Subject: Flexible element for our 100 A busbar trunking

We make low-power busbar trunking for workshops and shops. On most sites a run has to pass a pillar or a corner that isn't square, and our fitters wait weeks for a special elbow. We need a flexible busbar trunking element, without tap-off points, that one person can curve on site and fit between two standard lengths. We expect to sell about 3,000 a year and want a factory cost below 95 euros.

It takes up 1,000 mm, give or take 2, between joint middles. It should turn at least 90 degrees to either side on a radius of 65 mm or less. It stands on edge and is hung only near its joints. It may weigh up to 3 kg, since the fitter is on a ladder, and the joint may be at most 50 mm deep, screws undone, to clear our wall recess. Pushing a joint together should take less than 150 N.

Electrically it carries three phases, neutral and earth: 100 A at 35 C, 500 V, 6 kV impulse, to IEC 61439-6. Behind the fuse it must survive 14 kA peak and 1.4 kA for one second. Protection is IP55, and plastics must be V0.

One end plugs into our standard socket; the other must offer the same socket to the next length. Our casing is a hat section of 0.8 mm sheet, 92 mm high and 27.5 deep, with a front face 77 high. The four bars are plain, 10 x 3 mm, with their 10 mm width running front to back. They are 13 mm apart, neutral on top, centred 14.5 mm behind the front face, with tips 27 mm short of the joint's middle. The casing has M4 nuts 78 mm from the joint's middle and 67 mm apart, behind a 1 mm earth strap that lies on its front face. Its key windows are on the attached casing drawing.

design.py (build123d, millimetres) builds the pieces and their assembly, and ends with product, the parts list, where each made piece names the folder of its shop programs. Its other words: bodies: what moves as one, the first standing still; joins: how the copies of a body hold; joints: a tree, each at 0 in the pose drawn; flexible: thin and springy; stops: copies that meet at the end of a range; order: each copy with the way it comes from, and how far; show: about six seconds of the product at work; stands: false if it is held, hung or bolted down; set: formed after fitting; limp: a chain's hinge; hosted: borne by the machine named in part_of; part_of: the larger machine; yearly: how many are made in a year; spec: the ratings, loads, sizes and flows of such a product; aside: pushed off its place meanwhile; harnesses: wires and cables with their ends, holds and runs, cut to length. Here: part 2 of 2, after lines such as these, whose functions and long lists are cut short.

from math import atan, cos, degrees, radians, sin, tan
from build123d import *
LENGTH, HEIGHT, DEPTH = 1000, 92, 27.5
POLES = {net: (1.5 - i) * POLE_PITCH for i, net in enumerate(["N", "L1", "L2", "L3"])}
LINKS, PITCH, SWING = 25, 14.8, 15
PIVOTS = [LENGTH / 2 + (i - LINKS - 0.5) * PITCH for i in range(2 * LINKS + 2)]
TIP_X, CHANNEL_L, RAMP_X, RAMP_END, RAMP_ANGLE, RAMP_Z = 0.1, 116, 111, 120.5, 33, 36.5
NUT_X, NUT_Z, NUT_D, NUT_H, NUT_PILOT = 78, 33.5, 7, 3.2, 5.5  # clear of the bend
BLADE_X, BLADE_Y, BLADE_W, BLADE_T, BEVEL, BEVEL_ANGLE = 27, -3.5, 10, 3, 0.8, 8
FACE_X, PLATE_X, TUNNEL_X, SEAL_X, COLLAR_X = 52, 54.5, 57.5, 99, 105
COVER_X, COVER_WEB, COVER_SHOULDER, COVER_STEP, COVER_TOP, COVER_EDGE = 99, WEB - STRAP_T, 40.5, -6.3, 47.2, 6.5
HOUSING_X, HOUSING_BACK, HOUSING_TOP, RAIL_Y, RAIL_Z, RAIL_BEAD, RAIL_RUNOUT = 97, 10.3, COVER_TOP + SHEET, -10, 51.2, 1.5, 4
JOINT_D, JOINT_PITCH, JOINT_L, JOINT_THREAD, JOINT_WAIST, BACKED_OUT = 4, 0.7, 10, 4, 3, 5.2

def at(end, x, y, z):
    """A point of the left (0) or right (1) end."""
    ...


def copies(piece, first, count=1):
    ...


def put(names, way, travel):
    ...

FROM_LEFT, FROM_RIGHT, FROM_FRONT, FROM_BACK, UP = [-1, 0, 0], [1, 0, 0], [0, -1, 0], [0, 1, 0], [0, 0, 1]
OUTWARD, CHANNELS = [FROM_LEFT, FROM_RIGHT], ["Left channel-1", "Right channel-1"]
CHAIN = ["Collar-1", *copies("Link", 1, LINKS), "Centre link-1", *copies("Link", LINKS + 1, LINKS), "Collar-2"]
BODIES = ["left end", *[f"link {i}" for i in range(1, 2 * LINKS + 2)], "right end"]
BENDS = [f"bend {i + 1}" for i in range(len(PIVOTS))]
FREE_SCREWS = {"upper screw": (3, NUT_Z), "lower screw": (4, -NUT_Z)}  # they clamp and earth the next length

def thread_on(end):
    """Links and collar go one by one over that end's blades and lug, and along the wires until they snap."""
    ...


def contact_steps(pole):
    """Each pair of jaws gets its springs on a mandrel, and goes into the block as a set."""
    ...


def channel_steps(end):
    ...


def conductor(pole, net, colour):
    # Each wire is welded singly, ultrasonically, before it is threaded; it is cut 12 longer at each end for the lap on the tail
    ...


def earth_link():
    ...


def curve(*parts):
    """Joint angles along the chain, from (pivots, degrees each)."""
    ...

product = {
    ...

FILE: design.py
    "joins": [*[[*pair, "snap"] for pair in zip(CHAIN, CHAIN[1:])],
              *[[f"Blade-{i + 1}", f"End insulator-{i // 4 + 1}", "stake"] for i in range(8)],
              *[[f"End insulator-{end + 1}", CHANNELS[end], "stake"] for end in (0, 1)],  # two studs, headed hot
              *[[f"Earth strap-{end + 1}", CHANNELS[end], "weld"] for end in (0, 1)],  # four spot welds
              *[[f"Earth boss-{end + 1}", CHANNELS[end], "weld"] for end in (0, 1)],  # projection welds
              *[[f"Weld nut-{i + 1}", CHANNELS[i // 2], "weld"] for i in range(4)],  # projection welds
              ["Block lid-1", "Junction block-1", "weld"],  # ultrasonic
              *[[seal, "Junction block-1", "glue"] for seal in copies("Joint seal", 1, 2)],  # self-adhesive
              *[[retainer, "Joint cover-1", "press"] for retainer in copies("Screw retainer", 1, 4)],  # knurled
              ["Joint cover-1", "Joint housing-1", "weld"],  # spot welds along both laps, over a copper mandrel
              *[[seal, "Joint cover-1", "snap"] for seal in copies("Cover seal", 1, 2)]],
    "joints": [*[{"name": BENDS[i], "type": "hinge", "on": BODIES[i], "moves": BODIES[i + 1], "at": at(0, x, 0, 0), "axis": UP,
                  "range": [-SWING, SWING], "limp": True} for i, x in enumerate(PIVOTS)],
               *[{"name": name, "type": "turn-slide", "on": "right end", "moves": name, "at": at(1, -NUT_X, COVER_WEB, z),
                  "axis": FROM_FRONT, "range": [0, BACKED_OUT]} for name, (_, z) in FREE_SCREWS.items()]],
    "stops": [{"joint": bend, "at": angle, "between": CHAIN[i:i + 2]} for i, bend in enumerate(BENDS) for angle in (-SWING, SWING)]
    + [{"joint": f"{name}.slide", "at": out, "between": [f"Joint screw-{n}", f"Screw retainer-{n}"]}
       for name, (n, _) in FREE_SCREWS.items() for out in (0, BACKED_OUT)],
    "order": [
        {"put": ["Joint cover-1"]}, put(["Joint housing-1"], FROM_BACK, 25),
        *[put([f"Screw retainer-{n}", f"Joint screw-{n}"], FROM_FRONT, 10) for n in range(1, 5)],
        *[{"put": [f"Cover seal-{end + 1}"], "path": [[0, 5, 0], [20 * OUTWARD[end][0], 0, 0]]} for end in (0, 1)],
        {"group": "element", "steps": [
            {"put": copies("Blade", 1, 8)},
            {"put": ["Centre link-1"], "path": [[SEAL_X - LENGTH / 2, 0, 0], [0, BLADE_Y, 0], [-SEAL_X, 0, 0]]},
            *thread_on(0), *thread_on(1),
            *[put(copies("Cable seal", end + 1), OUTWARD[end], 10) for end in (0, 1)],  # stretched over the blades
            *[put(copies("End insulator", end + 1), OUTWARD[end], 80) for end in (0, 1)],
            put(copies("Cable clamp", 1, 2), FROM_FRONT, 30),  # with the chain pulled taut
            {"group": "junction", "steps": [
                {"put": ["Junction block-1"]}, *[step for pole in range(len(POLES)) for step in contact_steps(pole)],
                put(["Block lid-1"], FROM_BACK, 10), put(["Joint seal-1"], FROM_LEFT, 10), put(["Joint seal-2"], FROM_RIGHT, 10)]},
            put(["@junction"], FROM_RIGHT, 40),
            *channel_steps(0), *channel_steps(1),
            put(copies("Spring washer", 1, 2), FROM_BACK, 20), put(copies("Earth bolt", 1, 2), FROM_BACK, 25)]},
        put(["@element"], FROM_LEFT, 160) | {"aside": dict.fromkeys(copies("Joint screw", 1, 4), [0, -BACKED_OUT, 0])},
    ],
    "harnesses": [conductor(1, "N", "blue"), conductor(2, "L1", "brown"), conductor(3, "L2", "black"), conductor(4, "L3", "grey"),
                  earth_link()],
    "show": [{"move": curve((8, -7), (10, 0), (16, 7), (10, 0), (8, -7)), "seconds": 1.5},
             {"move": curve((14, 0), (10, -9), (18, 0), (10, 9)), "seconds": 1.5},
             {"move": curve((23, 0), (6, -SWING), (23, 0)), "seconds": 1.5},
             {"move": curve((len(BENDS), 0)) | {f"{name}.slide": BACKED_OUT for name in FREE_SCREWS}, "seconds": 1.5},
             {"move": {f"{name}.slide": 0 for name in FREE_SCREWS}, "seconds": 0.5}],
    # IP55 holds round the bare live parts; the chain, and the casing with its tinned earth terminal, drain
    "spec": {"volts": 500, "amps": 100, "hz": 50, "ka": 1.4, "bil_kv": 6, "watts_lost": 30, "ip": 55, "grams": 2300,
             "size": [LENGTH + COVER_X - TIP_X, None, 2 * RAIL_Z],
             "mates": [["Left channel-1", "trunking plug end 92 x 27.5"], ["Joint cover-1", "trunking socket end 92 x 27.5"]]},
}
